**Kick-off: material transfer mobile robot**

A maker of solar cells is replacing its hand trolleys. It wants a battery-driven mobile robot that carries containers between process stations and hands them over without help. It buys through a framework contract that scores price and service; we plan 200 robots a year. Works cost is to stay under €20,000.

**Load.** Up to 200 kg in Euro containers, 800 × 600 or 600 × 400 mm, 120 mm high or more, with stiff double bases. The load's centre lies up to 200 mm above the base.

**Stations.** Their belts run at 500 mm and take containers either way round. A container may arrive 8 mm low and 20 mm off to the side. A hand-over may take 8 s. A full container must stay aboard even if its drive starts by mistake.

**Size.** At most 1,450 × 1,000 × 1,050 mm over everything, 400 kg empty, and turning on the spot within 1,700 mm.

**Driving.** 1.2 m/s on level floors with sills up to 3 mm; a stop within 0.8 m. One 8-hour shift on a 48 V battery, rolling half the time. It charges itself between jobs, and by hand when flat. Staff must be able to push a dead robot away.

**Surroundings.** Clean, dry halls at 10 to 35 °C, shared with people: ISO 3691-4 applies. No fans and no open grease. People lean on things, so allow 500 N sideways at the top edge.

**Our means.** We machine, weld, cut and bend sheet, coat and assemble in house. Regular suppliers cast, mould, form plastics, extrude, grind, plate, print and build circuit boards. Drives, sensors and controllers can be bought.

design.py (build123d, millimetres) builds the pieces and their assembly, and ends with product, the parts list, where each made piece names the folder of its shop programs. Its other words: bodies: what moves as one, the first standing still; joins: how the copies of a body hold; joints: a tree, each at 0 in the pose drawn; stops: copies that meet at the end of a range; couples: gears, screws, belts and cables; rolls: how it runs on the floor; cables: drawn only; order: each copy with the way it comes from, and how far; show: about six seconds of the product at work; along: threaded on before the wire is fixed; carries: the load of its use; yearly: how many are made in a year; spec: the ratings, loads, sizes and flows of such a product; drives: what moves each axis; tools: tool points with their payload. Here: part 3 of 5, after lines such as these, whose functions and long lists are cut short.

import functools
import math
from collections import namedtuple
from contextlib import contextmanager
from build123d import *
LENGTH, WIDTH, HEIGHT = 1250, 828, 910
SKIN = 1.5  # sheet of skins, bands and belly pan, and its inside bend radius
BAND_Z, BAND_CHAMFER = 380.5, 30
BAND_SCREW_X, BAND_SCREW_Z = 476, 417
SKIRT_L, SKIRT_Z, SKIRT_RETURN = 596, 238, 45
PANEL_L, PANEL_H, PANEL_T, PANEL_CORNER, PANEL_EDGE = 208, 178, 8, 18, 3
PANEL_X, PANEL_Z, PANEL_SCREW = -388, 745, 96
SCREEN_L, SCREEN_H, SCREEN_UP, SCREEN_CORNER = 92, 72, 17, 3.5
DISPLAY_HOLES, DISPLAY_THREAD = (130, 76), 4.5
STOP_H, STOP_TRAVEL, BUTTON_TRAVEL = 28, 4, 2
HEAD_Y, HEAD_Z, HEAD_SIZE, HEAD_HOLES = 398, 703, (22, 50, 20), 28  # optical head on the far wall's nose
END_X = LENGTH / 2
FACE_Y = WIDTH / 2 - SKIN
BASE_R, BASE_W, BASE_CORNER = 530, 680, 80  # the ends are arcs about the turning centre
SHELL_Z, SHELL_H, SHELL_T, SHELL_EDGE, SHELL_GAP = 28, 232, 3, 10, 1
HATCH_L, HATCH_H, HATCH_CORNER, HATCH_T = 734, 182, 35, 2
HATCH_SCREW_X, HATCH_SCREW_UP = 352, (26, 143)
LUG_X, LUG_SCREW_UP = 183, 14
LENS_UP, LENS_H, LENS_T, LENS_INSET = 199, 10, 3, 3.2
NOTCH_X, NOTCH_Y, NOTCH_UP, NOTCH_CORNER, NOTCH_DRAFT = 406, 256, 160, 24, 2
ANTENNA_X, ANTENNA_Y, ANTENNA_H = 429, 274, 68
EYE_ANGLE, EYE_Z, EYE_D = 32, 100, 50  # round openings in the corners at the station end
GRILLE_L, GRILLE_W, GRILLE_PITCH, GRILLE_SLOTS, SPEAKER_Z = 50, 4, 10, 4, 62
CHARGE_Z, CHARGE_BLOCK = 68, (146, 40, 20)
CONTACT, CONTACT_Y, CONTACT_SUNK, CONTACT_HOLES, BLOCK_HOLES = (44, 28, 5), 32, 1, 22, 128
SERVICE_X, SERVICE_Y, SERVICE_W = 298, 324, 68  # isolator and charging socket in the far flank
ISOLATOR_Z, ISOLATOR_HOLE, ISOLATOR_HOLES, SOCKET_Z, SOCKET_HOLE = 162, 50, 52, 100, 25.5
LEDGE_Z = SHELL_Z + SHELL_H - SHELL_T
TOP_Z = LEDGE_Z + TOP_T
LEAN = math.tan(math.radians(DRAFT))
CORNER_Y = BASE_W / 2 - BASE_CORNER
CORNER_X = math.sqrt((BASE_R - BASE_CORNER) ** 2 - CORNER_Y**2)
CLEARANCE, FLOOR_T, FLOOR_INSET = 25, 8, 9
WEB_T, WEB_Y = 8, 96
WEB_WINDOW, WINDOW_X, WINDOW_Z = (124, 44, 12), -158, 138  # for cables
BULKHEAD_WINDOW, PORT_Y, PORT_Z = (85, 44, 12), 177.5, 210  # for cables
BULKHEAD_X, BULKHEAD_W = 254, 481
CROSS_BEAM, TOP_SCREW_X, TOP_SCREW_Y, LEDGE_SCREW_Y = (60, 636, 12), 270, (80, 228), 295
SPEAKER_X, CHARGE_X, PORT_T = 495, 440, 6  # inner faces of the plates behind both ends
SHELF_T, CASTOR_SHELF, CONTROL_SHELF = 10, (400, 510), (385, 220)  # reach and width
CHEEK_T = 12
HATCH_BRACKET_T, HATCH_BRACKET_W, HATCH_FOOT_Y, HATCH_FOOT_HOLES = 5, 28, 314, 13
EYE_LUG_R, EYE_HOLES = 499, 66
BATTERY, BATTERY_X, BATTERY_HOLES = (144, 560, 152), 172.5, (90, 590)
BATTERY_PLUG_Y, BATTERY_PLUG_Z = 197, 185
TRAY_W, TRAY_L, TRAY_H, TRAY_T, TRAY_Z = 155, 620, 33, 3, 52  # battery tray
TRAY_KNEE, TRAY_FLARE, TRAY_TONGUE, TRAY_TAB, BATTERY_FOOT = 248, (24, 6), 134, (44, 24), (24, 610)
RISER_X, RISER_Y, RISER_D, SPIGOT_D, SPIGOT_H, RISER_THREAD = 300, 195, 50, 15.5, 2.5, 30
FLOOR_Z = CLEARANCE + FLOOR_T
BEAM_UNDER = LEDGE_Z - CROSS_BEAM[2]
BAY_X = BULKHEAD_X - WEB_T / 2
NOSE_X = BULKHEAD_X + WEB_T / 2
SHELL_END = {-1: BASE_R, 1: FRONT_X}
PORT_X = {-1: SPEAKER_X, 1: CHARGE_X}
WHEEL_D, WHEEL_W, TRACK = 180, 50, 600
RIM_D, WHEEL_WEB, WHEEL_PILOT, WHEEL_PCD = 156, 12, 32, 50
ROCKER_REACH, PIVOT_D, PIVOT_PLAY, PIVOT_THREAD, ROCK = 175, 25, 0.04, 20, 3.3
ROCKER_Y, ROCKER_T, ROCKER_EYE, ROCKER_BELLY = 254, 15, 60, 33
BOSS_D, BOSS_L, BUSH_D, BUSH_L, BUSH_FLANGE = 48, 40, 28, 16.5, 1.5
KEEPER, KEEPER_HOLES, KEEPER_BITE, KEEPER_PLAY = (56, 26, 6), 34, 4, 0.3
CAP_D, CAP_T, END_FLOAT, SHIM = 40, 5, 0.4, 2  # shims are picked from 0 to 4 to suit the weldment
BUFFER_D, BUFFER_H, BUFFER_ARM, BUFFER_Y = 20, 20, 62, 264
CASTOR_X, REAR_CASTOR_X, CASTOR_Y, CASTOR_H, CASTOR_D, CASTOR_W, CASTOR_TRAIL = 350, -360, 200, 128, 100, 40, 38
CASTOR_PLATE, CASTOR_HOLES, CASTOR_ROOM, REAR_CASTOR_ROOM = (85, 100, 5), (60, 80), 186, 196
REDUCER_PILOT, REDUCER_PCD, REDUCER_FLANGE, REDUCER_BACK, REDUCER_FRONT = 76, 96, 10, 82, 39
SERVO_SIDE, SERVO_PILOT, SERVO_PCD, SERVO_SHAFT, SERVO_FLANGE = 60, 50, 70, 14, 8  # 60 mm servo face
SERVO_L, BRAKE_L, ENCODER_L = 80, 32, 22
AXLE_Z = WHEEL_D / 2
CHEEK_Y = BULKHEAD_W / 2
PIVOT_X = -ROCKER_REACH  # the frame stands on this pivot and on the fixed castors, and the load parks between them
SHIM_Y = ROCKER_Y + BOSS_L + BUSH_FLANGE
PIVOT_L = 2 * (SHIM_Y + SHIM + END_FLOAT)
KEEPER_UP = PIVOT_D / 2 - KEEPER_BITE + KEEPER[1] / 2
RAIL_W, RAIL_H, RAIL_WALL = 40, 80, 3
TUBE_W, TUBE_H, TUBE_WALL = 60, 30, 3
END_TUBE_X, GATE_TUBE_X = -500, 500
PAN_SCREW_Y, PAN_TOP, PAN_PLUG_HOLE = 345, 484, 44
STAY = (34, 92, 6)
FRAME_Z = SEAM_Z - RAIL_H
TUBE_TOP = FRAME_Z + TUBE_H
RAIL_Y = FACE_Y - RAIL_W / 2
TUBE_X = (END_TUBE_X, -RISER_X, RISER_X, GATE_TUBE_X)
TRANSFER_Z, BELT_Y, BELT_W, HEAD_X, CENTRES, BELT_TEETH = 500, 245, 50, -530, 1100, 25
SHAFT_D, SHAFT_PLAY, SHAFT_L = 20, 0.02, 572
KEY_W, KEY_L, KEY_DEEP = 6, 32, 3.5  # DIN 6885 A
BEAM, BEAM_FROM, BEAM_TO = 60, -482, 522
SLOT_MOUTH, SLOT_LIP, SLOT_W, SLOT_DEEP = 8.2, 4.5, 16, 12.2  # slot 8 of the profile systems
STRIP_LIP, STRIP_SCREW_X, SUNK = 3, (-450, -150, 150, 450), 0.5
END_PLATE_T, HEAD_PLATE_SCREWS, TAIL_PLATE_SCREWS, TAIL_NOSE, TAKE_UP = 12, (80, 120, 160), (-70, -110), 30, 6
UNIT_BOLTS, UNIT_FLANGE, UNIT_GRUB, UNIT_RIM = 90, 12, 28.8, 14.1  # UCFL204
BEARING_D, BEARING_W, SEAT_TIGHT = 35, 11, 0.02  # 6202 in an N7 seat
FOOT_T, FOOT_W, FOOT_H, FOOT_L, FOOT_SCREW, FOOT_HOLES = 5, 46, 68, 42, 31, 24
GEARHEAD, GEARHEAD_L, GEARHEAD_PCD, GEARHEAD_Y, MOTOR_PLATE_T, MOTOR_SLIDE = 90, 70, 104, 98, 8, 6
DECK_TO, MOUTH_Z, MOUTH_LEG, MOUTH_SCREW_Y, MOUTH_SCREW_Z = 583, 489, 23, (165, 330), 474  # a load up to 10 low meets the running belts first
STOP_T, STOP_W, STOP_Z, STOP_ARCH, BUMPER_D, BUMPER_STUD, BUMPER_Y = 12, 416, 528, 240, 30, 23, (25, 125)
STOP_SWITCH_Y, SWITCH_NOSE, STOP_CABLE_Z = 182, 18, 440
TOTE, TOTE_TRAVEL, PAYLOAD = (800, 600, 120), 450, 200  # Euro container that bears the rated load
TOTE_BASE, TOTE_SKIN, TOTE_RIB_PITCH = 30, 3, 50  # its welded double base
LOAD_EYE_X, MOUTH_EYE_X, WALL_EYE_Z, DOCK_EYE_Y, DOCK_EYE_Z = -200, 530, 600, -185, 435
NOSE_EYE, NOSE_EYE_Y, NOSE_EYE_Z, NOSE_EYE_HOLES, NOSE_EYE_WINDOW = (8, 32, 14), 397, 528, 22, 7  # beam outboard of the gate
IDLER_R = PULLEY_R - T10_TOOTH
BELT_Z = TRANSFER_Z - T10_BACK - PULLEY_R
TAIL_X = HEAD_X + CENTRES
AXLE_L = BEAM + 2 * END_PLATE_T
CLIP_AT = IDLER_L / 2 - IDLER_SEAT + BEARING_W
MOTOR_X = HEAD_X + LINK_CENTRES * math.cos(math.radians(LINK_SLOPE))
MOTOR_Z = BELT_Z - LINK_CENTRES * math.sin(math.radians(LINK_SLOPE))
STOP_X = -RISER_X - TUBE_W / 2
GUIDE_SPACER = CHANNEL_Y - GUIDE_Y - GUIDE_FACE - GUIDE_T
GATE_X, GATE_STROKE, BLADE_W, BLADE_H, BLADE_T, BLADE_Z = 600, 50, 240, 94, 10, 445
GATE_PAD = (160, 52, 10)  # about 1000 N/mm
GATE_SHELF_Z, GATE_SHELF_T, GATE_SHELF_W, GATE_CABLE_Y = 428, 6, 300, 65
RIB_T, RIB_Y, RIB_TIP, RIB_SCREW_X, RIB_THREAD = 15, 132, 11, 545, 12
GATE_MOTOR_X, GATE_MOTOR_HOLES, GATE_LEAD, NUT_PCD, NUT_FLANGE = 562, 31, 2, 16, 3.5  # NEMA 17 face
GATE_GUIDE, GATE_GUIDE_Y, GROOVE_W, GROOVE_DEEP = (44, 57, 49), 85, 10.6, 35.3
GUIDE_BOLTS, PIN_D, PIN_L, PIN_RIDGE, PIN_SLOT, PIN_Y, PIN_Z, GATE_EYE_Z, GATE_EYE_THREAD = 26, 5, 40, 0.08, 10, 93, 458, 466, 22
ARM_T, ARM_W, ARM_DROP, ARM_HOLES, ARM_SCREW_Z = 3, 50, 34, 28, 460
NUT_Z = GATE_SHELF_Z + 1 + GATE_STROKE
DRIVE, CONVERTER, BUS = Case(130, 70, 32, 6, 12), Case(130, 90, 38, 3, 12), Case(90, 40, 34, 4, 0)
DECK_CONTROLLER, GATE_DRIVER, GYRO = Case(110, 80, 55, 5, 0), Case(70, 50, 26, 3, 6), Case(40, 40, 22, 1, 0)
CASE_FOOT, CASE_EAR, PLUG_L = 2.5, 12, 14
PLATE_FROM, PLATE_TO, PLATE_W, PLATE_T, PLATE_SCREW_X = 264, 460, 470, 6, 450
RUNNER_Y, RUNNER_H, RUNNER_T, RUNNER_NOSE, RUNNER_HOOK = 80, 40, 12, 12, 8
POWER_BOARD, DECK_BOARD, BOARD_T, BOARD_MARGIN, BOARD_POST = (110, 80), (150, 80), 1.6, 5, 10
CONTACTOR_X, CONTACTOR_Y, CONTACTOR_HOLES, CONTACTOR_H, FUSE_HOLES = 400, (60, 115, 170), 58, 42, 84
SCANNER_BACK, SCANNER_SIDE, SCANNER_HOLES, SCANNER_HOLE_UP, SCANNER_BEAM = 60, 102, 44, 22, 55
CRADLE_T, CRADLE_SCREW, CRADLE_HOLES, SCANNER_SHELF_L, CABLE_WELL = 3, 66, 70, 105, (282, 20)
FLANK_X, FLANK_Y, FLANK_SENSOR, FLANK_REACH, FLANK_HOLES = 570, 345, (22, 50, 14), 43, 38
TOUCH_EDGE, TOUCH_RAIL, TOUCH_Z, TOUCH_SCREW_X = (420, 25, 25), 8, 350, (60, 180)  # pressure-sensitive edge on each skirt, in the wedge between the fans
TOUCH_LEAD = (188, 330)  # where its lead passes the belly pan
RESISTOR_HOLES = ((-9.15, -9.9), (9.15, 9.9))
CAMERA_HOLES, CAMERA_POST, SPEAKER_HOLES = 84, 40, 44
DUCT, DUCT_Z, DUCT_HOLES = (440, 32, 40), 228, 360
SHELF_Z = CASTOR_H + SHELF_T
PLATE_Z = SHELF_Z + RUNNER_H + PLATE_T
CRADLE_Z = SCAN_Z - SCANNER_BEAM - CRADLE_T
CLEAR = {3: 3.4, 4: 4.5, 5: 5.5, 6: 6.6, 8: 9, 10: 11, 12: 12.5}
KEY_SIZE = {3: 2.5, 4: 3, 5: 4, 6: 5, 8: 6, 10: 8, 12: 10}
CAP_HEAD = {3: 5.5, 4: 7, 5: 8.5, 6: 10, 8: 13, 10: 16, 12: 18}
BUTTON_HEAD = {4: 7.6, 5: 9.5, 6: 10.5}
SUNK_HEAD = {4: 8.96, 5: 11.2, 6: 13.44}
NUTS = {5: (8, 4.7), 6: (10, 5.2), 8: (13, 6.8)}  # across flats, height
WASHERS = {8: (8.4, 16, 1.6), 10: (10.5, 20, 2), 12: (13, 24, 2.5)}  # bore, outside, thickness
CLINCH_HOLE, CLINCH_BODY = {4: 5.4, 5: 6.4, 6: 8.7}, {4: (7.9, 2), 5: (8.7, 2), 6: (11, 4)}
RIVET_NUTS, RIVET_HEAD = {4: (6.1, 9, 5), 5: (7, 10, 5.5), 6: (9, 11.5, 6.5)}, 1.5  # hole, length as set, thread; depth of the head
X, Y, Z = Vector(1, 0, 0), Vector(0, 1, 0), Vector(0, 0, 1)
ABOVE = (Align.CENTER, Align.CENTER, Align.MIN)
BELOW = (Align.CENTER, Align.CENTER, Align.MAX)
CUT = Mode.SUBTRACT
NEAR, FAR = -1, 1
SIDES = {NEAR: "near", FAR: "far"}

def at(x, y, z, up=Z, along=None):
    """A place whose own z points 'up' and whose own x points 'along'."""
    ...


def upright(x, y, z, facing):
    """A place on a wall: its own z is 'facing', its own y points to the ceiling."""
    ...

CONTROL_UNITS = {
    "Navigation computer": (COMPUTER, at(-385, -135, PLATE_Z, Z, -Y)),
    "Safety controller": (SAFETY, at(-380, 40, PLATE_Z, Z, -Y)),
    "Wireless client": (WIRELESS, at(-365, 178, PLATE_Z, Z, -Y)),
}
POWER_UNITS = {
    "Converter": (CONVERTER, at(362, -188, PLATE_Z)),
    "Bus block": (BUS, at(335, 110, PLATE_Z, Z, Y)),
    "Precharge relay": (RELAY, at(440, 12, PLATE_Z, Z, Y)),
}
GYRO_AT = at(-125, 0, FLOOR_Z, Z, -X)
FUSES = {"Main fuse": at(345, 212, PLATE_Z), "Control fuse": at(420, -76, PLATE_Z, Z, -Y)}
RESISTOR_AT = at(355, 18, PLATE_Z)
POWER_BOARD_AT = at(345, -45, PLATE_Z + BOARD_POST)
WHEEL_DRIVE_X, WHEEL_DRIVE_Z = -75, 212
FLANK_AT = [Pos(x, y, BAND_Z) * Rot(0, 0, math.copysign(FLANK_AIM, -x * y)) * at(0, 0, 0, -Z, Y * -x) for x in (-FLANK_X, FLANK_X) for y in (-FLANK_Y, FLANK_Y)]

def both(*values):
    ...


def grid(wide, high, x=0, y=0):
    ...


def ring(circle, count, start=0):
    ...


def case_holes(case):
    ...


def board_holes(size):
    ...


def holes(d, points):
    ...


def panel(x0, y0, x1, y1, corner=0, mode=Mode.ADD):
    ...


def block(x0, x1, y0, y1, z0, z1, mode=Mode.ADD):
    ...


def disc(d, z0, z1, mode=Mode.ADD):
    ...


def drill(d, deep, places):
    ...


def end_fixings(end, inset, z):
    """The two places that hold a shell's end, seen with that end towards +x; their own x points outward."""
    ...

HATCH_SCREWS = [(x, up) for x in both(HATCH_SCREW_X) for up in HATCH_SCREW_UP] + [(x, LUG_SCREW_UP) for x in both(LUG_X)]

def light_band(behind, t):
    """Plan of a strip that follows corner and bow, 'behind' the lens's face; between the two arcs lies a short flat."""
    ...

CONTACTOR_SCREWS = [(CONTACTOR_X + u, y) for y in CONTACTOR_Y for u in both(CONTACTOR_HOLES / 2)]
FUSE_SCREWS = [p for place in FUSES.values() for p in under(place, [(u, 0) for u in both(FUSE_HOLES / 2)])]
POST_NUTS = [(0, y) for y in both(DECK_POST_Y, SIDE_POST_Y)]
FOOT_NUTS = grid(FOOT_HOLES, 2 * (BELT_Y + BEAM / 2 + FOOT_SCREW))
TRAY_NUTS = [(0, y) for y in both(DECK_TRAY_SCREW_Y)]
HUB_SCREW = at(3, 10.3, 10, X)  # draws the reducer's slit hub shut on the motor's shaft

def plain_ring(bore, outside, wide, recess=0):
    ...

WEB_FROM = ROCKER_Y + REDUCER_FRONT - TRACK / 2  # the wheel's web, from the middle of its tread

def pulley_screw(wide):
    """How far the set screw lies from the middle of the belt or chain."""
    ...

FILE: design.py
def make_tote():
    long, wide, high = TOTE
    with BuildPart() as tote:
        with BuildSketch():
            RectangleRounded(long - 20, wide - 20, 10)
            with GridLocations(100, 0, 8, 1):  # ribs
                Rectangle(4, wide - 2)
            with GridLocations(0, 100, 1, 6):
                Rectangle(long - 2, 4)
        extrude(amount=high)
        with BuildSketch(*[Plane.XY.offset(z) for z in (0, 16, 26, 36, high - 24, high - 4)]):  # rims
            RectangleRounded(long, wide, 16)
        extrude(amount=4)
        with BuildSketch(Plane.XY.offset(TOTE_BASE)):
            RectangleRounded(long - 26, wide - 26, 7)
        extrude(amount=high, mode=CUT)
        with BuildSketch(Plane.XY.offset(TOTE_SKIN)):  # the base's ribs span from belt to belt
            with GridLocations(TOTE_RIB_PITCH, 0, long // TOTE_RIB_PITCH - 1, 1):
                Rectangle(TOTE_RIB_PITCH - TOTE_SKIN, wide - 26)
        extrude(amount=TOTE_BASE - 2 * TOTE_SKIN, mode=CUT)
    return tote.part


# ================================================================ bought: controls and sensors
def make_stop_body():
    with BuildPart() as body:
        disc(28, 0, 8)
        fillet(body.edges().sort_by(Axis.Z)[-1], 1.2)
        disc(22, -13, 0)
        disc(18.2, 1, 8, CUT)
    return body.part


def make_stop_head():
    with BuildPart() as head:
        with BuildSketch(Plane.XZ) as half:
            with BuildLine():
                Polyline((0, STOP_H), (0, 1 + STOP_TRAVEL), (9, 1 + STOP_TRAVEL), (9, 13), (13, 13), (19, 18), (19, 24))
                RadiusArc((19, 24), (0, STOP_H), -48)
            make_face()
            fillet(half.vertices().group_by(Axis.X)[-1], 3)
        revolve(axis=Axis.Z)
    return head.part


def make_stop_nut():
    with BuildPart() as nut:
        with BuildSketch():
            Circle(14.5)
            holes(3, ring(29, 12, 15))
            holes(22, [(0, 0)])
        extrude(amount=-6)
    return nut.part


def make_stop_contacts():
    with BuildPart() as contacts:
        with BuildSketch(Plane.XY.offset(-13)):
            RectangleRounded(29.5, 29.5, 2)
        extrude(amount=-6)
        for y in (-10, 0, 10):  # three opening contacts
            block(-19, 19, y - 4.7, y + 4.7, -47, -19)
            drill(6, 2, [at(x, y, -47, -Z) for x in both(14)])
    return contacts.part


def make_key_switch_head():
    with BuildPart() as head:
        disc(30, 0, 9)
        chamfer(head.edges().sort_by(Axis.Z)[-1], 1.5)
        disc(22, -16, 0)
        block(-1.5, 1.5, 10, 12.7, -1.2, 0)  # lug in the hole's notch
        disc(19.3, 2, 9, CUT)
        disc(16, -16, -2, CUT)
    return head.part


def make_key_switch_lock():
    with BuildPart() as lock:
        disc(19, 2, 10.5)
        chamfer(lock.edges().sort_by(Axis.Z)[-1], 0.6)
        with Locations((0, 0, 10.5)):
            Box(2, 8, 7, rotation=(0, 0, 45), align=BELOW, mode=CUT)
    return lock.part


def make_key_switch_contacts():
    with BuildPart() as contacts:
        block(-15, 15, -17, 17, -20, -12)
        disc(22.1, -16, -12, CUT)
        for x in (-10, 0, 10):  # a closing contact between two opening ones
            block(x - 4.9, x + 4.9, -20, 20, -45, -20)
            drill(6, 2, [at(x, y, -45, -Z) for y in both(15)])
    return contacts.part


def make_button_body(barrel):
    with BuildPart() as body:
        disc(barrel + 3, 0, 2.2)
        chamfer(body.edges().sort_by(Axis.Z)[-1], 0.8)
        disc(barrel, -16, 0)
        disc(barrel - 2, -30, 0)
        for x in (-barrel / 4, 0, barrel / 4):  # tabs
            block(x - 0.25, x + 0.25, -1.4, 1.4, -37, -30)
        disc(barrel - 4.8, -1 - BUTTON_TRAVEL, 3, CUT)
    return body.part


def make_button_cap(barrel):
    with BuildPart() as cap:
        disc(barrel - 5, -1, 2.5)
        fillet(cap.edges().sort_by(Axis.Z)[-1], 0.4)
    return cap.part


def make_display():
    with BuildPart() as display:
        with BuildSketch():
            RectangleRounded(DISPLAY_HOLES[0] + 10, DISPLAY_HOLES[1] + 14, 4)
            holes(CLEAR[3], grid(*DISPLAY_HOLES))
        extrude(amount=-CASE_FOOT)
        block(-58, 58, -43, 43, -26, 0)
        block(58, 70, -10, 10, -22, -10)  # plug
    return display.part

def make_screen():
    with BuildPart() as glass:
        with BuildSketch():
            RectangleRounded(SCREEN_L - 0.6, SCREEN_H - 0.6, SCREEN_CORNER)
        extrude(amount=PANEL_T - 1)
    return glass.part


def make_barrel_sensor():
    """M12 x 1, looking along +z from its face at the origin."""
    with BuildPart() as sensor:
        disc(12, -32, 0)
        disc(10, -40, -32)
        disc(9, -0.5, 0, CUT)
    return sensor.part


def make_end_switch():
    with BuildPart() as switch:
        block(-22, 22, -10, 10, -22, 0)
        disc(12, 0, SWITCH_NOSE)
        disc(9, SWITCH_NOSE - 0.5, SWITCH_NOSE, CUT)  # lens
    return switch.part


NOSE_EYE_SCREWS = [at(NOSE_EYE[0] / 2, v, 0, X) for v in both(NOSE_EYE_HOLES / 2)]


def make_nose_eye():
    """Flat enough for a wall's nose; it looks along +z."""
    thick, high, deep = NOSE_EYE
    with BuildPart() as eye:
        Box(thick, high, deep)
        drill(4, 0.5, [(0, 0, deep / 2)])  # lens
        drill(4, thick, NOSE_EYE_SCREWS)
        with Locations(at(0, high / 2, 0, Y)):  # cable sleeve
            Cylinder(3, 6, align=ABOVE)
    return eye.part


def make_flank_sensor():
    """Hangs under the belly pan and looks along its +y."""
    wide, deep, high = FLANK_SENSOR
    with BuildPart() as sensor:
        with BuildSketch():
            SlotOverall(FLANK_HOLES + 10, 10)
            holes(CLEAR[4], [(u, 0) for u in both(FLANK_HOLES / 2)])
        extrude(amount=CASE_FOOT)
        with BuildSketch():
            panel(-wide / 2, FLANK_REACH - deep, wide / 2, FLANK_REACH, 3)
        extrude(amount=high)
        drill(10, 0.5, [at(0, FLANK_REACH, high - 6.5, Y)])  # membrane
        disc(8, -6, 0)  # cable sleeve
    return sensor.part


TOUCH_SCREWS = [at(x, 0, 0, -Z) for x in both(*TOUCH_SCREW_X)]


def make_edge_rail():
    """Carries the pressure-sensitive rubber; its screws come from behind the skirt."""
    long, high, _ = TOUCH_EDGE
    with BuildPart() as rail:
        block(-long / 2, long / 2, -high / 2, high / 2, 0, TOUCH_RAIL)
        drill(4, TOUCH_RAIL, TOUCH_SCREWS)
        disc(8, -6, 0)  # cable sleeve
    return rail.part


def make_edge_rubber():
    long, high, proud = TOUCH_EDGE
    with BuildPart() as rubber:
        block(-long / 2, long / 2, -high / 2, high / 2, TOUCH_RAIL, proud)
        fillet(rubber.edges().group_by(Axis.Z)[-1], 8)
    return rubber.part


def make_optical_head():
    wide, high, deep = HEAD_SIZE
    with BuildPart() as head:
        Box(wide, high, deep, align=ABOVE)
        fillet(head.edges().filter_by(Axis.X).group_by(Axis.Z)[-1], 7)
        drill(CLEAR[4], deep, [(0, v, deep) for v in both(HEAD_HOLES / 2)])
        drill(7, 1, [(0, v, deep) for v in both(4.5)])  # lenses
        disc(8, -6, 0)  # cable sleeve
    return head.part


def make_corner_sensor():
    with BuildPart() as sensor:
        disc(EYE_D + 4, 0, 19)
        disc(EYE_D - 10, 18, 19, CUT)
        with BuildSketch():
            SlotOverall(EYE_HOLES + 12, 14)
            holes(CLEAR[4], [(u, 0) for u in both(EYE_HOLES / 2)])
        extrude(amount=CASE_FOOT)
        with Locations(at(0, EYE_D / 2, 9, Y)):
            Cylinder(4, 10, align=ABOVE)
    return sensor.part


def make_antenna():
    with BuildPart() as antenna:
        Cone(4.5, 4, ANTENNA_H, align=ABOVE)
        fillet(antenna.edges().sort_by(Axis.Z)[-1], 3)
        disc(6, -11, 0)
    return antenna.part


def make_led_tape():
    with BuildPart() as tape:
        extrude(light_band(LENS_T, 1.5), 3, both=True)
    return tape.part


SCANNER_SCREWS = [at(x, s * SCANNER_SIDE / 2, SCANNER_HOLE_UP, Y * s) for s in SIDES for x in both(SCANNER_HOLES / 2)]


def make_scanner():
    with BuildPart() as scanner:
        Box(SCANNER_SIDE, SCANNER_SIDE, 40, align=ABOVE)
        fillet(scanner.edges().filter_by(Axis.Z), 16)
        chamfer(scanner.edges().group_by(Axis.Z)[0], CRADLE_T)
        drill(5, 9, SCANNER_SCREWS)
        with Locations(at(-SCANNER_SIDE / 2, 0, 24, -X)):
            Cylinder(8, PLUG_L, align=ABOVE)
    return scanner.part


def make_scanner_hood():
    with BuildPart() as hood:
        with Locations((0, 0, 40)):
            Cone(36, 44, 30, align=ABOVE)
        disc(90, 70, 80)
        fillet(hood.edges().sort_by(Axis.Z)[-1], 3)
    return hood.part


def make_floor_camera():
    with BuildPart() as camera:
        with BuildSketch():
            RectangleRounded(CAMERA_HOLES + 16, 44, 6)
            holes(CLEAR[6], [(x, 0) for x in both(CAMERA_HOLES / 2)])
        extrude(amount=3)
        block(-30, 30, -22, 22, 0, 42)
        disc(34, -16, 0)  # lens and ring light
        disc(16, -16, -14, CUT)
        disc(12, 42, 42 + PLUG_L)
    return camera.part


def make_speaker():
    with BuildPart() as speaker:
        with BuildSketch():
            RectangleRounded(SPEAKER_HOLES + 10, SPEAKER_HOLES + 10, 5)
            holes(CLEAR[4], grid(SPEAKER_HOLES, SPEAKER_HOLES))
        extrude(amount=CASE_FOOT)
        Cone(14, 22, 16, align=BELOW)
        disc(32, -30, -16)
        with Locations((0, 0, CASE_FOOT)):
            Cone(6, 20, 12, align=BELOW, mode=CUT)
    return speaker.part


# ================================================================ bought: supply and controllers
def plug_place(case, k):
    return at((k + 0.5) * case.length / case.plugs - case.length / 2, case.width / 2, case.height / 2, Y)


def make_cased_unit(case):
    """A controller in its case, with mounting ears and a row of keyed plugs on its +y side."""
    with BuildPart() as unit:
        with BuildSketch():
            RectangleRounded(case.length + 2 * CASE_EAR, case.width, 3)
            holes(CLEAR[4], case_holes(case))
        extrude(amount=CASE_FOOT)
        with BuildSketch():
            RectangleRounded(case.length, case.width, 3)
        extrude(amount=case.height)
        with Locations((0, 0, case.height)):
            if case.fins:
                with GridLocations((case.length - 10) / case.fins, 0, case.fins, 1):
                    Box(5, case.width, 6, align=BELOW, mode=CUT)
            else:
                Box(case.length - 16, case.width - 16, 1, align=BELOW, mode=CUT)
        with Locations(*[plug_place(case, k) for k in range(case.plugs)]):
            Box(15, 13, 3, align=ABOVE)
            Box(12, 10, PLUG_L, align=ABOVE)
    return unit.part


def make_bus_block():
    with BuildPart() as bus:
        add(make_cased_unit(BUS))
        with Locations((8, 0), (32, 0)):  # plus and minus studs
            disc(8, BUS.height - 1, BUS.height + 16)
    return bus.part


def make_contactor():
    with BuildPart() as contactor:
        with BuildSketch():
            SlotOverall(CONTACTOR_HOLES + 12, 18)
            holes(CLEAR[4], [(u, 0) for u in both(CONTACTOR_HOLES / 2)])
        extrude(amount=CASE_FOOT)
        disc(44, 0, CONTACTOR_H)
        block(-1, 1, -16, 16, CONTACTOR_H, CONTACTOR_H + 10)  # barrier between the studs
        with GridLocations(22, 0, 2, 1):
            disc(8, CONTACTOR_H, CONTACTOR_H + 10)
    return contactor.part


def make_precharge_resistor():
    with BuildPart() as resistor:
        with BuildSketch():
            Rectangle(27, 28)
            holes(3.2, RESISTOR_HOLES)
        extrude(amount=CASE_FOOT)
        block(-13.5, 13.5, -7, 7, 0, 14)
        block(-24.5, 24.5, -1, 1, 5, 9)  # terminals
    return resistor.part


def make_fuse_holder():
    with BuildPart() as holder:
        with BuildSketch():
            RectangleRounded(FUSE_HOLES + 12, 26, 4)
            holes(CLEAR[4], [(u, 0) for u in both(FUSE_HOLES / 2)])
        extrude(amount=CASE_FOOT)
        block(-33, 33, -13, 13, 0, 22)
        block(-11, 11, -8, 8, 22, 32)
        with GridLocations(40, 0, 2, 1):
            disc(8, 22, 36)
    return holder.part


def make_isolator():
    with BuildPart() as switch:
        with BuildSketch():
            RectangleRounded(ISOLATOR_HOLES + 12, ISOLATOR_HOLES + 12, 6)
            holes(CLEAR[4], grid(ISOLATOR_HOLES, ISOLATOR_HOLES))
        extrude(amount=CASE_FOOT)
        disc(ISOLATOR_HOLE - 1, -22, 8)
        with GridLocations(24, 0, 2, 1):
            disc(8, -36, -22)
        disc(16.1, -1, 2.1, CUT)  # seat of the knob's spindle and collar
        disc(10.1, -10, 8, CUT)
    return switch.part


def make_isolator_knob():
    with BuildPart() as knob:
        disc(16, -1, 2)
        disc(10, -9, 8)
        disc(42, 8, 12)
        with BuildSketch(Plane.XY.offset(12)):
            SlotOverall(40, 11, rotation=90)
        extrude(amount=13)
    return knob.part


def make_charge_socket():
    with BuildPart() as socket:
        disc(32, 0, 15)
        chamfer(socket.edges().sort_by(Axis.Z)[-1], 1)
        disc(25, -16, 0)
        disc(24, 11, 15, CUT)
        drill(5, 14, [(u, 0, 11) for u in both(5.5)])  # both contacts lie out of a finger's reach
        with Locations((0, -8)):  # tappet of the plug switch
            disc(4, 11, 14)
    return socket.part


def make_battery():
    wide, long, high = BATTERY
    with BuildPart() as pack:
        Box(wide, long, high, align=ABOVE)
        fillet(pack.edges(), 5)
        with BuildSketch():
            with GridLocations(BATTERY_HOLES[0], 0, 2, 1):
                RectangleRounded(*BATTERY_FOOT, 5)
            holes(CLEAR[6], grid(*BATTERY_HOLES))
        extrude(amount=3)
        for s in SIDES:  # grips
            block(-45, 45, s * (long / 2 - 18), s * long / 2, high - 55, high - 25, CUT)
    return pack.part


def make_battery_plug():
    with BuildPart() as plug:
        with BuildSketch():
            RectangleRounded(48, 18, 3)
        extrude(amount=32)
    return plug.part


def make_harness_socket():
    """Goes through its bracket, whose face is z = 0."""
    with BuildPart() as socket:
        disc(32, -4, 0)
        disc(25, 0, 16)
        disc(23, -16, -4)
    return socket.part


def make_harness_plug():
    with BuildPart() as plug:
        disc(28, -48, -5)
        disc(22, -72, -48)
        disc(23, -16, -5, CUT)
    return plug.part


def make_cable_duct():
    long, high, deep = DUCT
    with BuildPart() as duct:
        Box(long, high, deep, align=ABOVE)
        block(-long, long, 1.5 - high / 2, high / 2 - 1.5, CASE_FOOT, deep, CUT)
        with Locations((0, 0, 12)), GridLocations(40, 0, 10, 1):
            Box(8, high, deep, align=ABOVE, mode=CUT)
        with GridLocations(DUCT_HOLES, 0, 2, 1):  # threaded inserts
            disc(9, 0, 6)
            disc(4, 0, 6, CUT)
    return duct.part


def make_grommet(hole, wall, bore):
    with BuildPart() as grommet:
        disc(hole, -wall, 0)
        disc(hole + 5, 0, 2)
        with Locations((0, 0, -wall)):  # the lip that snaps through
            Cone(hole / 2 - 0.5, hole / 2 + 0.8, 2, align=BELOW)
        disc(bore, -wall - 2, 2, CUT)
    return grommet.part


def make_edging(window, wall):
    """Lines a cable window, with the section of a grommet."""
    long, wide, corner = window
    with BuildPart() as edging:
        for z0, z1, more, taper, mode in ((-wall, 0, 0, 0, Mode.ADD), (0, 2, 2.5, 0, Mode.ADD), (-wall, -wall - 2, 0.8, 33, Mode.ADD), (-wall - 2, 2, -2.5, 0, CUT)):
            with BuildSketch(Plane.XY.offset(z0)):
                RectangleRounded(long + 2 * more, wide + 2 * more, corner + more)
            extrude(amount=z1 - z0, taper=taper, mode=mode)
    return edging.part


# ================================================================ bought: fasteners
def hexagon(flats, z):
    with BuildSketch(Plane.XY.offset(z)) as outline:
        RegularPolygon(flats / 2, 6, major_radius=False, rotation=30)
    return outline.sketch


def make_cap_screw(d, long):
    with BuildPart() as screw:
        disc(d, -long, 0)
        disc(CAP_HEAD[d], 0, d)
        ends = screw.edges().filter_by(GeomType.CIRCLE).sort_by(Axis.Z)
        chamfer([ends[0], ends[-1]], d / 10)
        extrude(hexagon(KEY_SIZE[d], d), -0.55 * d, mode=CUT)
    return screw.part


def make_hex_screw(d, long):
    with BuildPart() as screw:
        disc(d, -long, 0)
        chamfer(screw.edges().sort_by(Axis.Z)[0], d / 10)
        extrude(hexagon(CAP_HEAD[d], 0), round(0.66 * d, 1))
    return screw.part


def make_button_screw(d, long):
    r, high = BUTTON_HEAD[d] / 2, 0.55 * d
    with BuildPart() as screw:
        with BuildSketch(Plane.XZ):
            with BuildLine():
                Polyline((0.45 * r, high), (0, high), (0, -long), (0.4 * d, -long), (d / 2, d / 10 - long), (d / 2, 0), (r, 0), (r, 0.15 * high))
                RadiusArc((r, 0.15 * high), (0.45 * r, high), -1.2 * r)
            make_face()
        revolve(axis=Axis.Z)
        extrude(hexagon(KEY_SIZE[d - 1], high), -0.6 * high, mode=CUT)
    return screw.part


def make_sunk_screw(d, long):
    with BuildPart() as screw:
        disc(d, -long, 0)
        chamfer(screw.edges().sort_by(Axis.Z)[0], d / 10)
        Cone(d / 2, SUNK_HEAD[d] / 2, (SUNK_HEAD[d] - d) / 2, align=BELOW)
        extrude(hexagon(KEY_SIZE[d - 1], 0), -0.44 * d, mode=CUT)
    return screw.part


def make_set_screw(d, long):
    with BuildPart() as screw:
        disc(d, -long, 0)
        chamfer(screw.edges().sort_by(Axis.Z)[0], d / 10)
        extrude(hexagon(d / 2, 0), -d / 2, mode=CUT)
    return screw.part


def make_nut(d, flats, high):
    with BuildPart() as nut:
        extrude(hexagon(flats, 0), high)
        disc(d, 0, high, CUT)
    return nut.part


def make_lock_nut(d):
    flats, high = NUTS[d]
    with BuildPart() as nut:
        add(make_nut(d, flats, high))
        with Locations((0, 0, high)):  # collar with the nylon ring
            Cone(0.47 * flats, 0.4 * flats, 0.3 * d, align=ABOVE)
        disc(d, 0, 2 * high, CUT)
    return nut.part


def make_clinch_nut(d):
    wide, high = CLINCH_BODY[d]
    with BuildPart() as nut:
        disc(wide, 0, high)
        disc(CLINCH_HOLE[d], -0.9, 0)
        disc(d, -1, high, CUT)
    return nut.part


def make_rivet_nut(d):
    """At its length as set, without the collar that folds up behind the wall"""
    hole, long, threaded = RIVET_NUTS[d]
    with BuildPart() as nut:
        disc(hole, -long, 0)
        Cone(hole / 2, hole / 2 + RIVET_HEAD, RIVET_HEAD, align=BELOW)
        disc(d, -long, 0, CUT)
        disc(d + 0.8, threaded - long, 0, CUT)
    return nut.part


def make_slot_nut():
    with BuildPart() as nut:
        block(-8, 14, -6.75, 6.75, -6.4, 0)
        chamfer(nut.edges().filter_by(Axis.X).group_by(Axis.Z)[0], 2.4)
        block(-8, 14, -3.9, 3.9, 0, 1.2)
        disc(8, -7, 2, CUT)
    return nut.part


def make_standoff(d, flats, long, stud):
    with BuildPart() as post:
        extrude(hexagon(flats, 0), long)
        disc(d, -stud, 0)
        drill(d, 2 * d, [(0, 0, long)])
    return post.part


def make_washer(d):
    return plain_ring(*WASHERS[d])


def make_guide_spacer():
    return plain_ring(5.3, 12, GUIDE_SPACER)


def make_pivot_shim():
    return plain_ring(PIVOT_D + 0.1, 35, SHIM)


def make_lug_shim():
    """Drops over its screw from above."""
    with BuildPart() as shim:
        with BuildSketch():
            RectangleRounded(35, 35, 3)
            with Locations((0, -15)):
                SlotCenterToCenter(30, CLEAR[8], rotation=90, mode=CUT)
        extrude(amount=SHIM)
    return shim.part


def make_stop_pin():
    with BuildPart() as pin:
        disc(PIN_D + PIN_RIDGE, 0, PIN_L)  # the ridges beside its grooves are drawn as an even oversize
        chamfer(pin.edges().filter_by(GeomType.CIRCLE), 0.5)
        with PolarLocations(PIN_D / 2, 3, 30):
            Box(0.6, 0.6, PIN_L, rotation=(0, 0, 45), align=ABOVE, mode=CUT)
    return pin.part


# ================================================================ where each copy stands, in the order of assembly
PLACES, PLUNGERS, BODIES, JOINS, ORDER = {}, {}, {"base": []}, [], []
BENCHES, MOVING = [ORDER], ["base"]
OUT = 1400  # a straight move that clears the whole robot
DRIVER = 250  # room on a screw's axis for a straight driver


def copy_of(piece, place, body=None):
    PLACES.setdefault(piece, []).append(place)
    name = f"{piece}-{len(PLACES[piece])}"
    BODIES.setdefault(body or MOVING[-1], []).append(name)
    return name


def copies(piece, shape):
    return [place * shape for place in PLACES[piece]]


def listed(vector):
    return [round(v, 4) + 0 for v in vector]


def outward(place):
    return place.z_axis.direction


def fit(names, *moves):
    """One step. The moves lead from the copies' place outward; the last is a direction."""
    if len(moves) == 1:
        BENCHES[-1].append({"put": names, "from": listed(moves[0]), "travel": OUT})
    else:
        BENCHES[-1].append({"put": names, "path": [listed(m) for m in (*moves[:-1], moves[-1] * OUT)]})
    return names


def put(piece, place, *moves, **joins):
    """One copy, fitted along its own z unless moves are given; weld=, press=, snap= and the like name what it is joined to."""
    name = fit([copy_of(piece, place)], *(moves or [outward(place)]))[0]
    JOINS.extend([name, other, how] for how, others in joins.items() for other in others)
    return name


def put_all(piece, places, *moves, **joins):
    """Copies that stand apart, in one step for each direction. 'moves' begins with a distance along their own z."""
    steps = {}
    for place in places:
        steps.setdefault(tuple(listed(outward(place))), []).append(copy_of(piece, place))
    for way, names in steps.items():
        fit(names, *([Vector(way) * moves[0], *moves[1:]] if moves else [Vector(way)]))
        JOINS.extend([name, other, how] for name in names for how, others in joins.items() for other in others)


def screws(head, d, long, places):
    put_all(f"{head} screw M{d}x{long}", places)


def washered(d, long, places):
    put_all(f"Washer M{d}", places)
    screws("Cap", d, long, [place * Pos(0, 0, WASHERS[d][2]) for place in places])


def on(place, points, z=0, up=Z):
    """Places on a face of something that is placed."""
    return [place * at(*p, z, up) for p in points]


def unit(place, *pieces):
    return [copy_of(piece, place) for piece in pieces]


@contextmanager
def moving(body):
    """What is put inside moves with that body."""
    MOVING.append(body)
    yield
    MOVING.pop()


@contextmanager
def aside(group, *moves, body=None):
    """What is put inside is built on a bench, and then fitted as one."""
    BENCHES.append([])
    with moving(body or MOVING[-1]):
        yield
    steps = BENCHES.pop()
    BENCHES[-1].append({"group": group, "steps": steps})
    fit(["@" + group], *moves)


def fit_cases(units):
    for piece, (case, place) in units.items():
        put(piece, place)
        screws("Cap", 4, 8, on(place, case_holes(case), CASE_FOOT))


def fit_board(piece, size, place):
    put_all("Standoff M3x10", on(place, board_holes(size), -BOARD_POST))
    put(piece, place)
    screws("Cap", 3, 6, on(place, board_holes(size), BOARD_T))


def fit_castor(name, x, y):
    place = at(x, y, CASTOR_H)
    wheel = copy_of("Castor wheel", at(x - CASTOR_TRAIL, y, CASTOR_D / 2, Y), f"{name} wheel")
    fit([copy_of("Castor plate", place), copy_of("Castor fork", place, f"{name} swivel"), wheel], -Z)
    screws("Cap", 8, 16, on(place, grid(*CASTOR_HOLES), -CASTOR_PLATE[2], -Z))


def fit_plunger(name, body, plunger, place, travel):
    """A bought button: its moving part slides in its body, against a spring of its own."""
    PLUNGERS[name] = place, travel
    fit([copy_of(body, place), copy_of(plunger, place, name)], outward(place))


def fit_stop(name, place, t, *moves):
    fit_plunger(name, "Stop body", "Stop head", place, STOP_TRAVEL)
    back = [outward(place) * -20, *moves] if moves else [-outward(place)]
    put("Stop nut", place * Pos(0, 0, -t), *back)
    put("Stop contacts", place, *back)


def fit_button(name, size, cap, place, t):
    fit_plunger(name, f"{size} button body", cap, place, BUTTON_TRAVEL)
    put(f"{size} button nut", place * at(0, 0, -t, -Z))


def fit_sensor(piece, place, proud, *moves):
    """A barrel sensor between two nuts in a skin."""
    with aside(f"{piece.lower()} with nut", outward(place)):
        put(piece, place * Pos(0, 0, proud))
        put("Sensor nut", place)
    put_all("Sensor nut", [place * at(0, 0, -SKIN, -Z)], *([42 - proud, *moves] if moves else []))


HATCH_FOOT = BASE_W / 2 - HATCH_T - (FLOOR_Z - SHELL_Z) * LEAN
SHELL_AT = {e: at(0, 0, SHELL_Z, Z, X * e) for e in SIDES}
CRADLE_AT = {e: at(e * (x - SCANNER_BACK), 0, CRADLE_Z, Z, X * e) for e, x in SHELL_END.items()}
WHEEL_DRIVE_AT = {s: at(WHEEL_DRIVE_X, s * (WEB_Y + WEB_T / 2), WHEEL_DRIVE_Z, Y * s, X * s) for s in SIDES}
PANEL_AT = upright(PANEL_X, -WIDTH / 2, PANEL_Z, -Y)
LUG_FACE_Y = {NEAR: BEAM / 2 - BELT_Y, FAR: BELT_Y - BEAM / 2 - SHIM}  # the near lugs place the conveyor; shims close the play at the far ones


def weld_base_frame():
    floor = put("Floor plate", at(0, 0, CLEARANCE))
    webs = [put("Spine web", upright(0, y, FLOOR_Z, -Y), Z, weld=[floor]) for y in both(WEB_Y)]
    with aside("battery tray", X):
        tray = at(BATTERY_X, 0, TRAY_Z)
        put_all("Clinch nut M6", on(tray, grid(*BATTERY_HOLES), 0, -Z), press=[put("Battery tray", tray, weld=webs)])
    bulkheads = {}
    for e, web, shelf_piece, port_piece in ((-1, "Tail web", "Control shelf", "Speaker plate"), (1, "Nose web", "Castor shelf", "Charge plate")):
        bulkheads[e] = bulkhead = put("Bulkhead", upright(e * BULKHEAD_X, 0, FLOOR_Z, X), Z, weld=[floor, *webs])
        cheeks = [put(piece, upright(PIVOT_X, s * (CHEEK_Y + CHEEK_T / 2), AXLE_Z, Y), Z, weld=[floor, bulkhead])
                  for s, piece in ((NEAR, "Keeper cheek"), (FAR, "Pivot cheek")) if e < 0]
        noses = [put(web, upright(e * NOSE_X, y, FLOOR_Z, -Y * e), Z, weld=[floor, bulkhead]) for y in both(WEB_Y)]
        port = put(port_piece, upright(e * PORT_X[e], 0, FLOOR_Z, X * e), Z, weld=[floor, *noses])
        put("Scanner shelf", CRADLE_AT[e], weld=[port, *noses])
        plate = put(shelf_piece, at(e * NOSE_X, 0, CASTOR_H, Z, X * e), weld=[bulkhead, *noses])
        for s in SIDES:
            runner = put("Plate runner", at(e * NOSE_X, s * RUNNER_Y, SHELF_Z, Z, X * e), weld=[bulkhead, plate])
            if e > 0:
                put("Shelf gusset", at(CASTOR_X, s * (RUNNER_Y + RUNNER_T / 2), SHELF_Z, Z, Y * s), weld=[plate, runner])
        put("Cross beam", at(e * BULKHEAD_X, 0, BEAM_UNDER, Z, X * e), weld=[bulkhead, *webs, *cheeks])
    lugs = [at(x, s * HATCH_FOOT, FLOOR_Z, Z, Y * s) for s in SIDES for x in both(LUG_X)]
    lugs += [SHELL_AT[e] * place for e in SIDES for place in end_fixings(e, SHELL_T + (FLOOR_Z - SHELL_Z) * LEAN, FLOOR_Z - SHELL_Z)]
    put_all("Cover lug", lugs, weld=[floor])
    for a in both(EYE_ANGLE):
        put("Sensor lug", Rot(0, 0, a) * upright(EYE_LUG_R, 0, FLOOR_Z, X), Z, weld=[floor])
    put("Service plate", upright(SERVICE_X, SERVICE_Y - PORT_T, FLOOR_Z, Y), Z, weld=[floor])
    for s, web in zip(SIDES, webs):  # once the frame is coated
        put("Web edging", upright(WINDOW_X, s * (WEB_Y + WEB_T / 2), WINDOW_Z, Y * s), Y * s * 15, X * 5, Z, snap=[web])
    for e, s in ((1, NEAR), (1, FAR), (-1, FAR)):
        put("Bulkhead edging", upright(e * BAY_X, s * PORT_Y, PORT_Z, -X * e), -X * e * 45, Z, snap=[bulkheads[e]])
    for e, plate in ((-1, "Control shelf-1"), (1, "Castor shelf-1")):
        put("Scanner grommet", at(e * CABLE_WELL[0], CABLE_WELL[1], SHELF_Z), Z * 15, X * e, snap=[plate])


def fit_running_gear():
    for x, y in grid(2 * BUFFER_ARM, 2 * BUFFER_Y, PIVOT_X):
        fit(unit(at(x, y, FLOOR_Z), "Buffer stud", "Buffer rubber"), Z * 30, Y * (y / BUFFER_Y))
    put("Pivot shaft", at(PIVOT_X, 0, AXLE_Z, Y, Z))
    put("Keeper plate", upright(PIVOT_X, -CHEEK_Y, AXLE_Z + KEEPER_UP, Y), Z)
    screws("Sunk", 6, 20, [at(PIVOT_X + u, SUNK - CHEEK_Y - CHEEK_T, AXLE_Z + KEEPER_UP, -Y) for u in both(KEEPER_HOLES / 2)])
    for s, side in SIDES.items():
        out = Y * s
        with aside(f"{side} rocker", out, body=f"{side} rocker"):
            arm = put("Rocker arm", upright(PIVOT_X, s * (ROCKER_Y + ROCKER_T / 2), AXLE_Z, Y))
            boss = put("Rocker boss", at(PIVOT_X, s * ROCKER_Y, AXLE_Z, out), weld=[arm])  # one fillet, on the outer side
            pad = put("Castor pad", at(REAR_CASTOR_X, s * CASTOR_Y, CASTOR_H, Z, X * s), -out, weld=[arm])
            put("Pad gusset", at(REAR_CASTOR_X, s * ROCKER_Y, CASTOR_H + SHELF_T, Z, -out), weld=[arm, pad])
            put_all("Pivot bush", [at(PIVOT_X, s * ROCKER_Y, AXLE_Z, -out), at(PIVOT_X, s * (ROCKER_Y + BOSS_L), AXLE_Z, out)], press=[boss])
            reducer = at(0, s * ROCKER_Y, AXLE_Z, out, -X)
            motor, wheel = reducer * Pos(0, 0, -REDUCER_BACK), at(0, s * TRACK / 2, AXLE_Z, out)
            gears = [copy_of("Reducer output", reducer, f"{side} wheel"), copy_of("Reducer input", motor, f"{side} rotor")]
            races = [copy_of(piece, reducer * Pos(0, 0, z)) for piece, z in (("Output bearing", -22), ("Output bearing", 4), ("Output seal", 19))]
            fit([copy_of("Reducer housing", reducer), *gears, *races], -out)
            screws("Cap", 8, 25, on(reducer, ring(REDUCER_PCD, 6, 30), -REDUCER_FLANGE, -Z))
            rotor = copy_of("Wheel rotor", motor, f"{side} rotor")
            cans = [copy_of(piece, motor * Pos(0, 0, -z)) for piece, z in (("Wheel stator", 0), ("Wheel brake", SERVO_L), ("Wheel encoder", SERVO_L + BRAKE_L))]
            fit([*cans, rotor], -out)
            fit([copy_of("Cap screw M4x10", motor * HUB_SCREW, f"{side} rotor")], -X)
            JOINS.append([gears[1], rotor, "clamp"])
            screws("Cap", 5, 16, on(motor, ring(SERVO_PCD, 4, 45), -SERVO_FLANGE, -Z))
            with moving(f"{side} wheel"):
                fit(unit(wheel, "Wheel hub", "Wheel tyre"), out)
                screws("Cap", 8, 20, on(wheel, ring(WHEEL_PCD, 6), WEB_FROM + WHEEL_WEB))
        put("Pivot shim", at(PIVOT_X, s * SHIM_Y, AXLE_Z, out))
        cap = at(PIVOT_X, s * PIVOT_L / 2, AXLE_Z, out)
        put("Pivot cap", cap)
        screws("Cap", 10, 20, [cap * Pos(0, 0, CAP_T)])
        with moving(f"{side} rocker"):
            fit_castor(f"{side} rear castor", REAR_CASTOR_X, s * CASTOR_Y)
        fit_castor(f"{side} front castor", CASTOR_X, s * CASTOR_Y)
        put_all("Hatch bracket", [at(x, s * HATCH_FOOT, FLOOR_Z, Z, out) for x in both(HATCH_SCREW_X)])
        screws("Cap", 5, 12, [at(x + u, s * HATCH_FOOT_Y, FLOOR_Z + HATCH_BRACKET_T) for x in both(HATCH_SCREW_X) for u in both(HATCH_FOOT_HOLES / 2)])


def fit_base_electrics():
    feet = [(x, 0) for x in both(CAMERA_HOLES / 2)]
    camera = at(0, 0, FLOOR_Z + CAMERA_POST)
    put_all("Standoff M6x40", on(camera, feet, -CAMERA_POST))
    put("Floor camera", camera)
    screws("Cap", 6, 12, on(camera, feet, 3))
    fit_cases({"Gyroscope": (GYRO, GYRO_AT)})
    for s in SIDES:
        put("Wheel drive", WHEEL_DRIVE_AT[s], Z)
        screws("Cap", 4, 8, on(WHEEL_DRIVE_AT[s], case_holes(DRIVE), CASE_FOOT))
        duct = upright(0, s * (WEB_Y - WEB_T / 2), DUCT_Z, -Y * s)
        put("Cable duct", duct, Z)
        screws("Cap", 4, 12, on(duct, [(x, 0) for x in both(DUCT_HOLES / 2)], -WEB_T, -Z))
        eye = Rot(0, 0, s * EYE_ANGLE) * upright(EYE_LUG_R + PORT_T, 0, EYE_Z, X)
        put("Corner sensor", eye)
        screws("Cap", 4, 8, on(eye, [(u, 0) for u in both(EYE_HOLES / 2)], CASE_FOOT))
    speaker, isolator = upright(-SPEAKER_X - PORT_T, 0, SPEAKER_Z, -X), upright(SERVICE_X, SERVICE_Y, ISOLATOR_Z, Y)
    put("Speaker", speaker)
    fit([copy_of("Isolator", isolator), copy_of("Isolator knob", isolator, "isolator")], Y)
    put("Charge socket", upright(SERVICE_X, SERVICE_Y, SOCKET_Z, Y))
    put("Socket nut", upright(SERVICE_X, SERVICE_Y - PORT_T, SOCKET_Z, -Y), -Y * 15, -X)
    for place, spacing in ((speaker, SPEAKER_HOLES), (isolator, ISOLATOR_HOLES)):
        screws("Cap", 4, 8, on(place, grid(spacing, spacing), CASE_FOOT))
    charge = upright(CHARGE_X + PORT_T, 0, CHARGE_Z, X)
    with aside("charging contacts", X):
        put("Charge block", charge)
        seat = CHARGE_BLOCK[2] - CONTACT_SUNK
        for s, side in SIDES.items():  # soldered heads, and the cable's lug between two nuts: no current depends on the plastic's grip
            studs = [(s * (CONTACT_Y + u), 0) for u in both(CONTACT_HOLES / 2)]
            with aside(f"{side} contact", X):
                contact = put("Charge contact", charge * Pos(s * CONTACT_Y, 0, seat))
                put_all("Brass sunk screw M5x35", on(charge, studs, seat + CONTACT[2]), solder=[contact])
            put_all("Brass nut M5", on(charge, studs, 0, -Z))
            put_all("Brass nut M5", on(charge, studs[1:], -NUTS[5][1], -Z))
    screws("Button", 5, 25, on(charge, [(u, 0) for u in both(BLOCK_HOLES / 2)], CHARGE_BLOCK[2]))
    for e, cradle in CRADLE_AT.items():
        with aside("front scanner" if e > 0 else "rear scanner", X * e):
            put("Scanner cradle", cradle)
            fit(unit(cradle * Pos(0, 0, CRADLE_T), "Scanner", "Scanner hood"), Z)
            screws("Cap", 5, 10, [cradle * Pos(0, 0, CRADLE_T) * p * Pos(0, 0, CRADLE_T) for p in SCANNER_SCREWS])
        screws("Cap", 6, 12, on(cradle, [(-CRADLE_SCREW, y) for y in both(CRADLE_HOLES / 2)], CRADLE_T))
    with aside("control plate", -X):
        put("Control plate", at(-PLATE_FROM, 0, PLATE_Z))
        fit_cases(CONTROL_UNITS)
    with aside("power plate", X):
        put("Power plate", at(PLATE_FROM, 0, PLATE_Z))
        fit_cases(POWER_UNITS)
        put_all("Contactor", [at(CONTACTOR_X, y, PLATE_Z) for y in CONTACTOR_Y])
        for piece, place in FUSES.items():
            put(piece, place)
        put("Precharge resistor", RESISTOR_AT)
        screws("Cap", 3, 8, on(RESISTOR_AT, RESISTOR_HOLES, CASE_FOOT))
        screws("Cap", 4, 8, [at(*p, PLATE_Z + CASE_FOOT) for p in CONTACTOR_SCREWS + FUSE_SCREWS])
        fit_board("Power board", POWER_BOARD, POWER_BOARD_AT)
    screws("Cap", 6, 16, [at(*p, PLATE_Z) for p in grid(2 * PLATE_SCREW_X, 2 * RUNNER_Y)])

def close_base():
    battery = at(BATTERY_X, 0, TRAY_Z + TRAY_T)
    fit([copy_of("Battery", battery), copy_of("Battery plug", at(BATTERY_X - BATTERY[0] / 2, BATTERY_PLUG_Y, BATTERY_PLUG_Z, -X))], Y)
    screws("Cap", 6, 12, on(battery, grid(*BATTERY_HOLES), 3))
    with aside("top plate", Z):
        top = put("Top plate", at(0, 0, LEDGE_Z))
        put("Harness grommet", at(0, 0, TOP_Z), snap=[top])
        risers = grid(2 * RISER_X, 2 * RISER_Y)
        put_all("Riser", [at(*p, TOP_Z) for p in risers])
        washered(12, 30, [at(*p, LEDGE_Z, -Z) for p in risers])
    screws("Cap", 10, 20, [at(x, y, TOP_Z) for x in both(TOP_SCREW_X) for y in both(*TOP_SCREW_Y)])
    with aside("light shell", -X):
        shell = put("Light shell", SHELL_AT[-1])
        for s in SIDES:
            turn = SHELL_AT[-1] * Rot(0, 0, s * math.degrees(math.atan2(CORNER_Y, CORNER_X)))
            place, radial = turn * at(BASE_R - LENS_INSET, 0, LENS_UP, -Z * s, -Y * s), turn.x_axis.direction
            put("LED tape", place, -radial * 40, -Z, glue=[put("Light lens", place, radial, glue=[shell])])
    with aside("station shell", X):
        put("Station shell", SHELL_AT[1])
        masts = [(ANTENNA_X, y) for y in both(ANTENNA_Y)]
        put_all("Antenna", on(SHELL_AT[1], masts, NOTCH_UP))
        put_all("Lock nut M6", on(SHELL_AT[1], masts, NOTCH_UP - SHELL_T, -Z))
    for s in SIDES:
        screws("Button", 5, 12, on(SHELL_AT[s], [(BULKHEAD_X, y) for y in both(LEDGE_SCREW_Y)], SHELL_H))
        screws("Button", 5, 12, [SHELL_AT[s] * place * at(0, 0, 0, Vector(1, 0, LEAN)) for place in end_fixings(s, LUG_SCREW_UP * LEAN, LUG_SCREW_UP)])
        hatch = at(0, s * BASE_W / 2, SHELL_Z, Vector(0, s, LEAN), -X * s)
        put("Side hatch" if s == NEAR else "Service hatch", hatch)
        screws("Black button", 5, 10, on(hatch, HATCH_SCREWS))


def fit_gate():
    motor, nut, blade = at(GATE_MOTOR_X, 0, GATE_SHELF_Z - GATE_SHELF_T), at(GATE_MOTOR_X, 0, NUT_Z), upright(GATE_X, 0, BLADE_Z, X)
    with aside("gate drive", Z):
        bracket = put("Gate shelf", at(GATE_X, 0, GATE_SHELF_Z))
        put("Shelf grommet", at(GATE_MOTOR_X, GATE_CABLE_Y, GATE_SHELF_Z), snap=[bracket])
        fit([copy_of("Gate motor", motor), copy_of("Gate screw", motor, "gate screw"), copy_of("Gate nut", nut, "gate")], -Z)
        screws("Cap", 3, 10, on(motor, grid(GATE_MOTOR_HOLES, GATE_MOTOR_HOLES), GATE_SHELF_T))
    screws("Cap", 6, 16, [at(RIB_SCREW_X, y, GATE_SHELF_Z) for y in both(RIB_Y)])
    guides = []
    for s, side in SIDES.items():
        with aside(f"{side} gate guide", Z):
            guides.append(put("Gate guide", at(GATE_X, s * GATE_GUIDE_Y, GATE_SHELF_Z, Z, X * s)))
            put("Gate sensor", at(GATE_X, s * (BLADE_W / 2 + 1), GATE_EYE_Z, -Y * s), Y * s)
            put("Sensor nut", at(GATE_X, s * (GATE_GUIDE_Y + GATE_GUIDE[1]), GATE_EYE_Z, Y * s))
    screws("Cap", 8, 65, [at(*p, GATE_SHELF_Z + GATE_GUIDE[2]) for p in grid(GUIDE_BOLTS, 2 * RIB_Y, GATE_X)])  # through the shelf into the ribs
    with aside("blade", Z, body="gate"):
        plate = put("Gate blade", blade)
        put("Gate arm", nut * Pos(0, 0, NUT_FLANGE), -X)
        screws("Button", 5, 12, on(blade, [(y, ARM_SCREW_Z - BLADE_Z) for y in both(ARM_HOLES / 2)], -BLADE_T / 2 - ARM_T, -Z))
        put("Gate pad", blade * at(0, BLADE_H - GATE_PAD[1] / 2, -BLADE_T / 2, -Z), glue=[plate])
    with moving("gate"):
        screws("Cap", 3, 6, on(nut, ring(NUT_PCD, 4), NUT_FLANGE + ARM_T))
    for y, guide in zip(both(PIN_Y), guides):
        put("Stop pin", at(GATE_X - PIN_L / 2, y, PIN_Z, X), press=[guide])


def fit_module_frame():
    with aside("module frame", Z):
        rails = [put("Near side rail", at(0, -RAIL_Y, FRAME_Z + RAIL_H / 2))]
        tubes = [put(piece, at(x, 0, FRAME_Z + TUBE_H / 2), Y, weld=rails) for piece, x in zip(("Cross tube", "Riser tube", "Riser tube", "Cross tube"), TUBE_X)]
        rails.append(put("Side rail", at(0, RAIL_Y, FRAME_Z + RAIL_H / 2), Y, weld=tubes))
        put("Motor plate", upright(MOTOR_X, GEARHEAD_Y + MOTOR_PLATE_T / 2, MOTOR_Z, -Y), Z, weld=tubes[:2])
        for s, rail, tube in zip(SIDES, rails, tubes[1:]):
            for e in SIDES:
                put("Beam lug", upright(s * RISER_X, LUG_FACE_Y[e] - e * FOOT_T / 2, TUBE_TOP, -Y), Z, weld=[tube])
                put("Skirt stay", at(e * (SKIRT_L / 2 - SKIN - STAY[2] / 2), s * RAIL_Y, FRAME_Z, Z, Y * s), -Z, weld=[rail])
        stop = put("End stop", upright(STOP_X, 0, STOP_Z, X), Z, weld=tubes[1:2])
        put_all("Gate rib", [at(GATE_TUBE_X, y, FRAME_Z + TUBE_H / 2) for y in both(RIB_Y)], weld=tubes[-1:])
        for x, tube in zip(TUBE_X, tubes):
            put_all("Rivet nut M4", on(at(x, 0, TUBE_TOP), POST_NUTS), crimp=[tube])
            if x != END_TUBE_X:
                put("Rivet nut M6", at(x, 0, TUBE_TOP), crimp=[tube])
            if abs(x) == RISER_X:
                put_all("Rivet nut M6", on(at(x, 0, TUBE_TOP), FOOT_NUTS + TRAY_NUTS), crimp=[tube])
            put_all("Rivet nut M5", [at(x, y, FRAME_Z, -Z) for y in both(PAN_SCREW_Y)], crimp=[tube])
        for s, rail in zip(SIDES, rails):
            put_all("Rivet nut M5", [at(x, s * FACE_Y, BAND_SCREW_Z, Y * s) for x in both(BAND_SCREW_X)], crimp=[rail])
        put_all("Stop grommet", [at(STOP_X - STOP_T, y, STOP_CABLE_Z, -X) for y in both(STOP_SWITCH_Y)], snap=[stop])
        fit_gate()
        with aside("belly pan", -Z):
            pan, ears = put("Belly pan", at(0, 0, BAND_Z)), [(u, 0) for u in both(FLANK_HOLES / 2)]
            put_all("Clinch nut M4", [at(END_X - SKIN, y, MOUTH_SCREW_Z, -X) for y in both(*MOUTH_SCREW_Y)], press=[pan])
            put_all("Clinch nut M4", [p for place in FLANK_AT for p in on(place, ears, -SKIN, -Z)], press=[pan])
            put_all("Flank sensor", FLANK_AT)
            put_all("Pan grommet", [at(TOUCH_LEAD[0], y, BAND_Z, -Z) for y in both(TOUCH_LEAD[1])], snap=[pan])
            screws("Black button", 4, 8, [p for place in FLANK_AT for p in on(place, ears, CASE_FOOT)])
            fit_sensor("Dock sensor", at(END_X, DOCK_EYE_Y, DOCK_EYE_Z, X), 5)
        screws("Button", 5, 12, [at(x, y, BAND_Z, -Z) for x in TUBE_X for y in both(PAN_SCREW_Y)])
    washered(12, 30, [at(*p, FRAME_Z + TUBE_WALL) for p in grid(2 * RISER_X, 2 * RISER_Y)])


def fit_pulley(piece, wide, place, key_y, *moves):
    x, _, z = place.position
    put("Key", at(x, key_y, z + SHAFT_D / 2 - KEY_DEEP, Z, Y))
    put(piece, place, *moves)
    screws("Set", 6, 8, [place * at(0, SHAFT_D / 2 - KEY_DEEP + KEY_W + 8, -pulley_screw(wide), Y)])


def fit_belt_beam(s, side):
    """One strand of the conveyor: beam, strip, feet, idler, and on its inner side the shaft's bearing."""
    y, out, middle = s * BELT_Y, Y * s, (BEAM_FROM + BEAM_TO) / 2
    head_screws, tail_screws = [HEAD_X + u for u in HEAD_PLATE_SCREWS], [TAIL_X + u for u in TAIL_PLATE_SCREWS]
    put("Belt beam", at(middle, y, BELT_Z))
    put("Wear strip", at(middle, y, BELT_Z + BEAM / 2))
    screws("Sunk", 5, 12, [at(middle + x, y, BELT_Z + IDLER_R - SUNK) for x in STRIP_SCREW_X])
    for f in SIDES:
        for x in sorted(both(RISER_X) + tail_screws + head_screws * (f != s)):
            put("Slot nut", at(x, y + f * (BEAM / 2 - SLOT_LIP), BELT_Z, Y * f), X)
    head = at(HEAD_X, y - s * BEAM / 2, BELT_Z, -out)
    put("Head plate", head)
    washered(8, 25, on(head, [(u, 0) for u in HEAD_PLATE_SCREWS], END_PLATE_T))
    seat = upright(HEAD_X, y - s * (BEAM / 2 + END_PLATE_T), BELT_Z, -out)
    fit([copy_of("Flange bearing housing", seat), copy_of("Flange bearing ring", seat, "conveyor")], -out)
    washered(10, 25, on(seat, [(u, 0) for u in both(UNIT_BOLTS / 2)], UNIT_FLANGE))
    for x in both(RISER_X):
        put("Beam foot", at(x, y + s * BEAM / 2, TUBE_TOP, Z, out), out)
    screws("Cap", 8, 16, [at(x, y + s * (BEAM / 2 + FOOT_T), BELT_Z, out) for x in both(RISER_X)])
    ends = [at(TAIL_X, y, BELT_Z, Y * f) for f in SIDES]
    with aside(f"{side} tail", X):
        idler = fit([copy_of("Idler", ends[1], f"{side} idler")], Z)[0]
        for end in ends:
            race = end * Pos(0, 0, CLIP_AT - BEARING_W)
            rings = fit([copy_of("Idler bearing outer", race, f"{side} idler"), copy_of("Idler bearing inner", race)], outward(end))
            JOINS.append([rings[0], idler, "press"])
        put("Idler axle", ends[1])
        for end in ends:
            put("Circlip", end * Pos(0, 0, CLIP_AT))
            put("Tail plate", end * Pos(0, 0, BEAM / 2))
        screws("Cap", 6, 35, [end * at(TAIL_NOSE, 0, (BEAM + END_PLATE_T) / 2, X) for end in ends])
    washered(8, 25, [p for end in ends for p in on(end, [(u, 0) for u in TAIL_PLATE_SCREWS], AXLE_L / 2)])
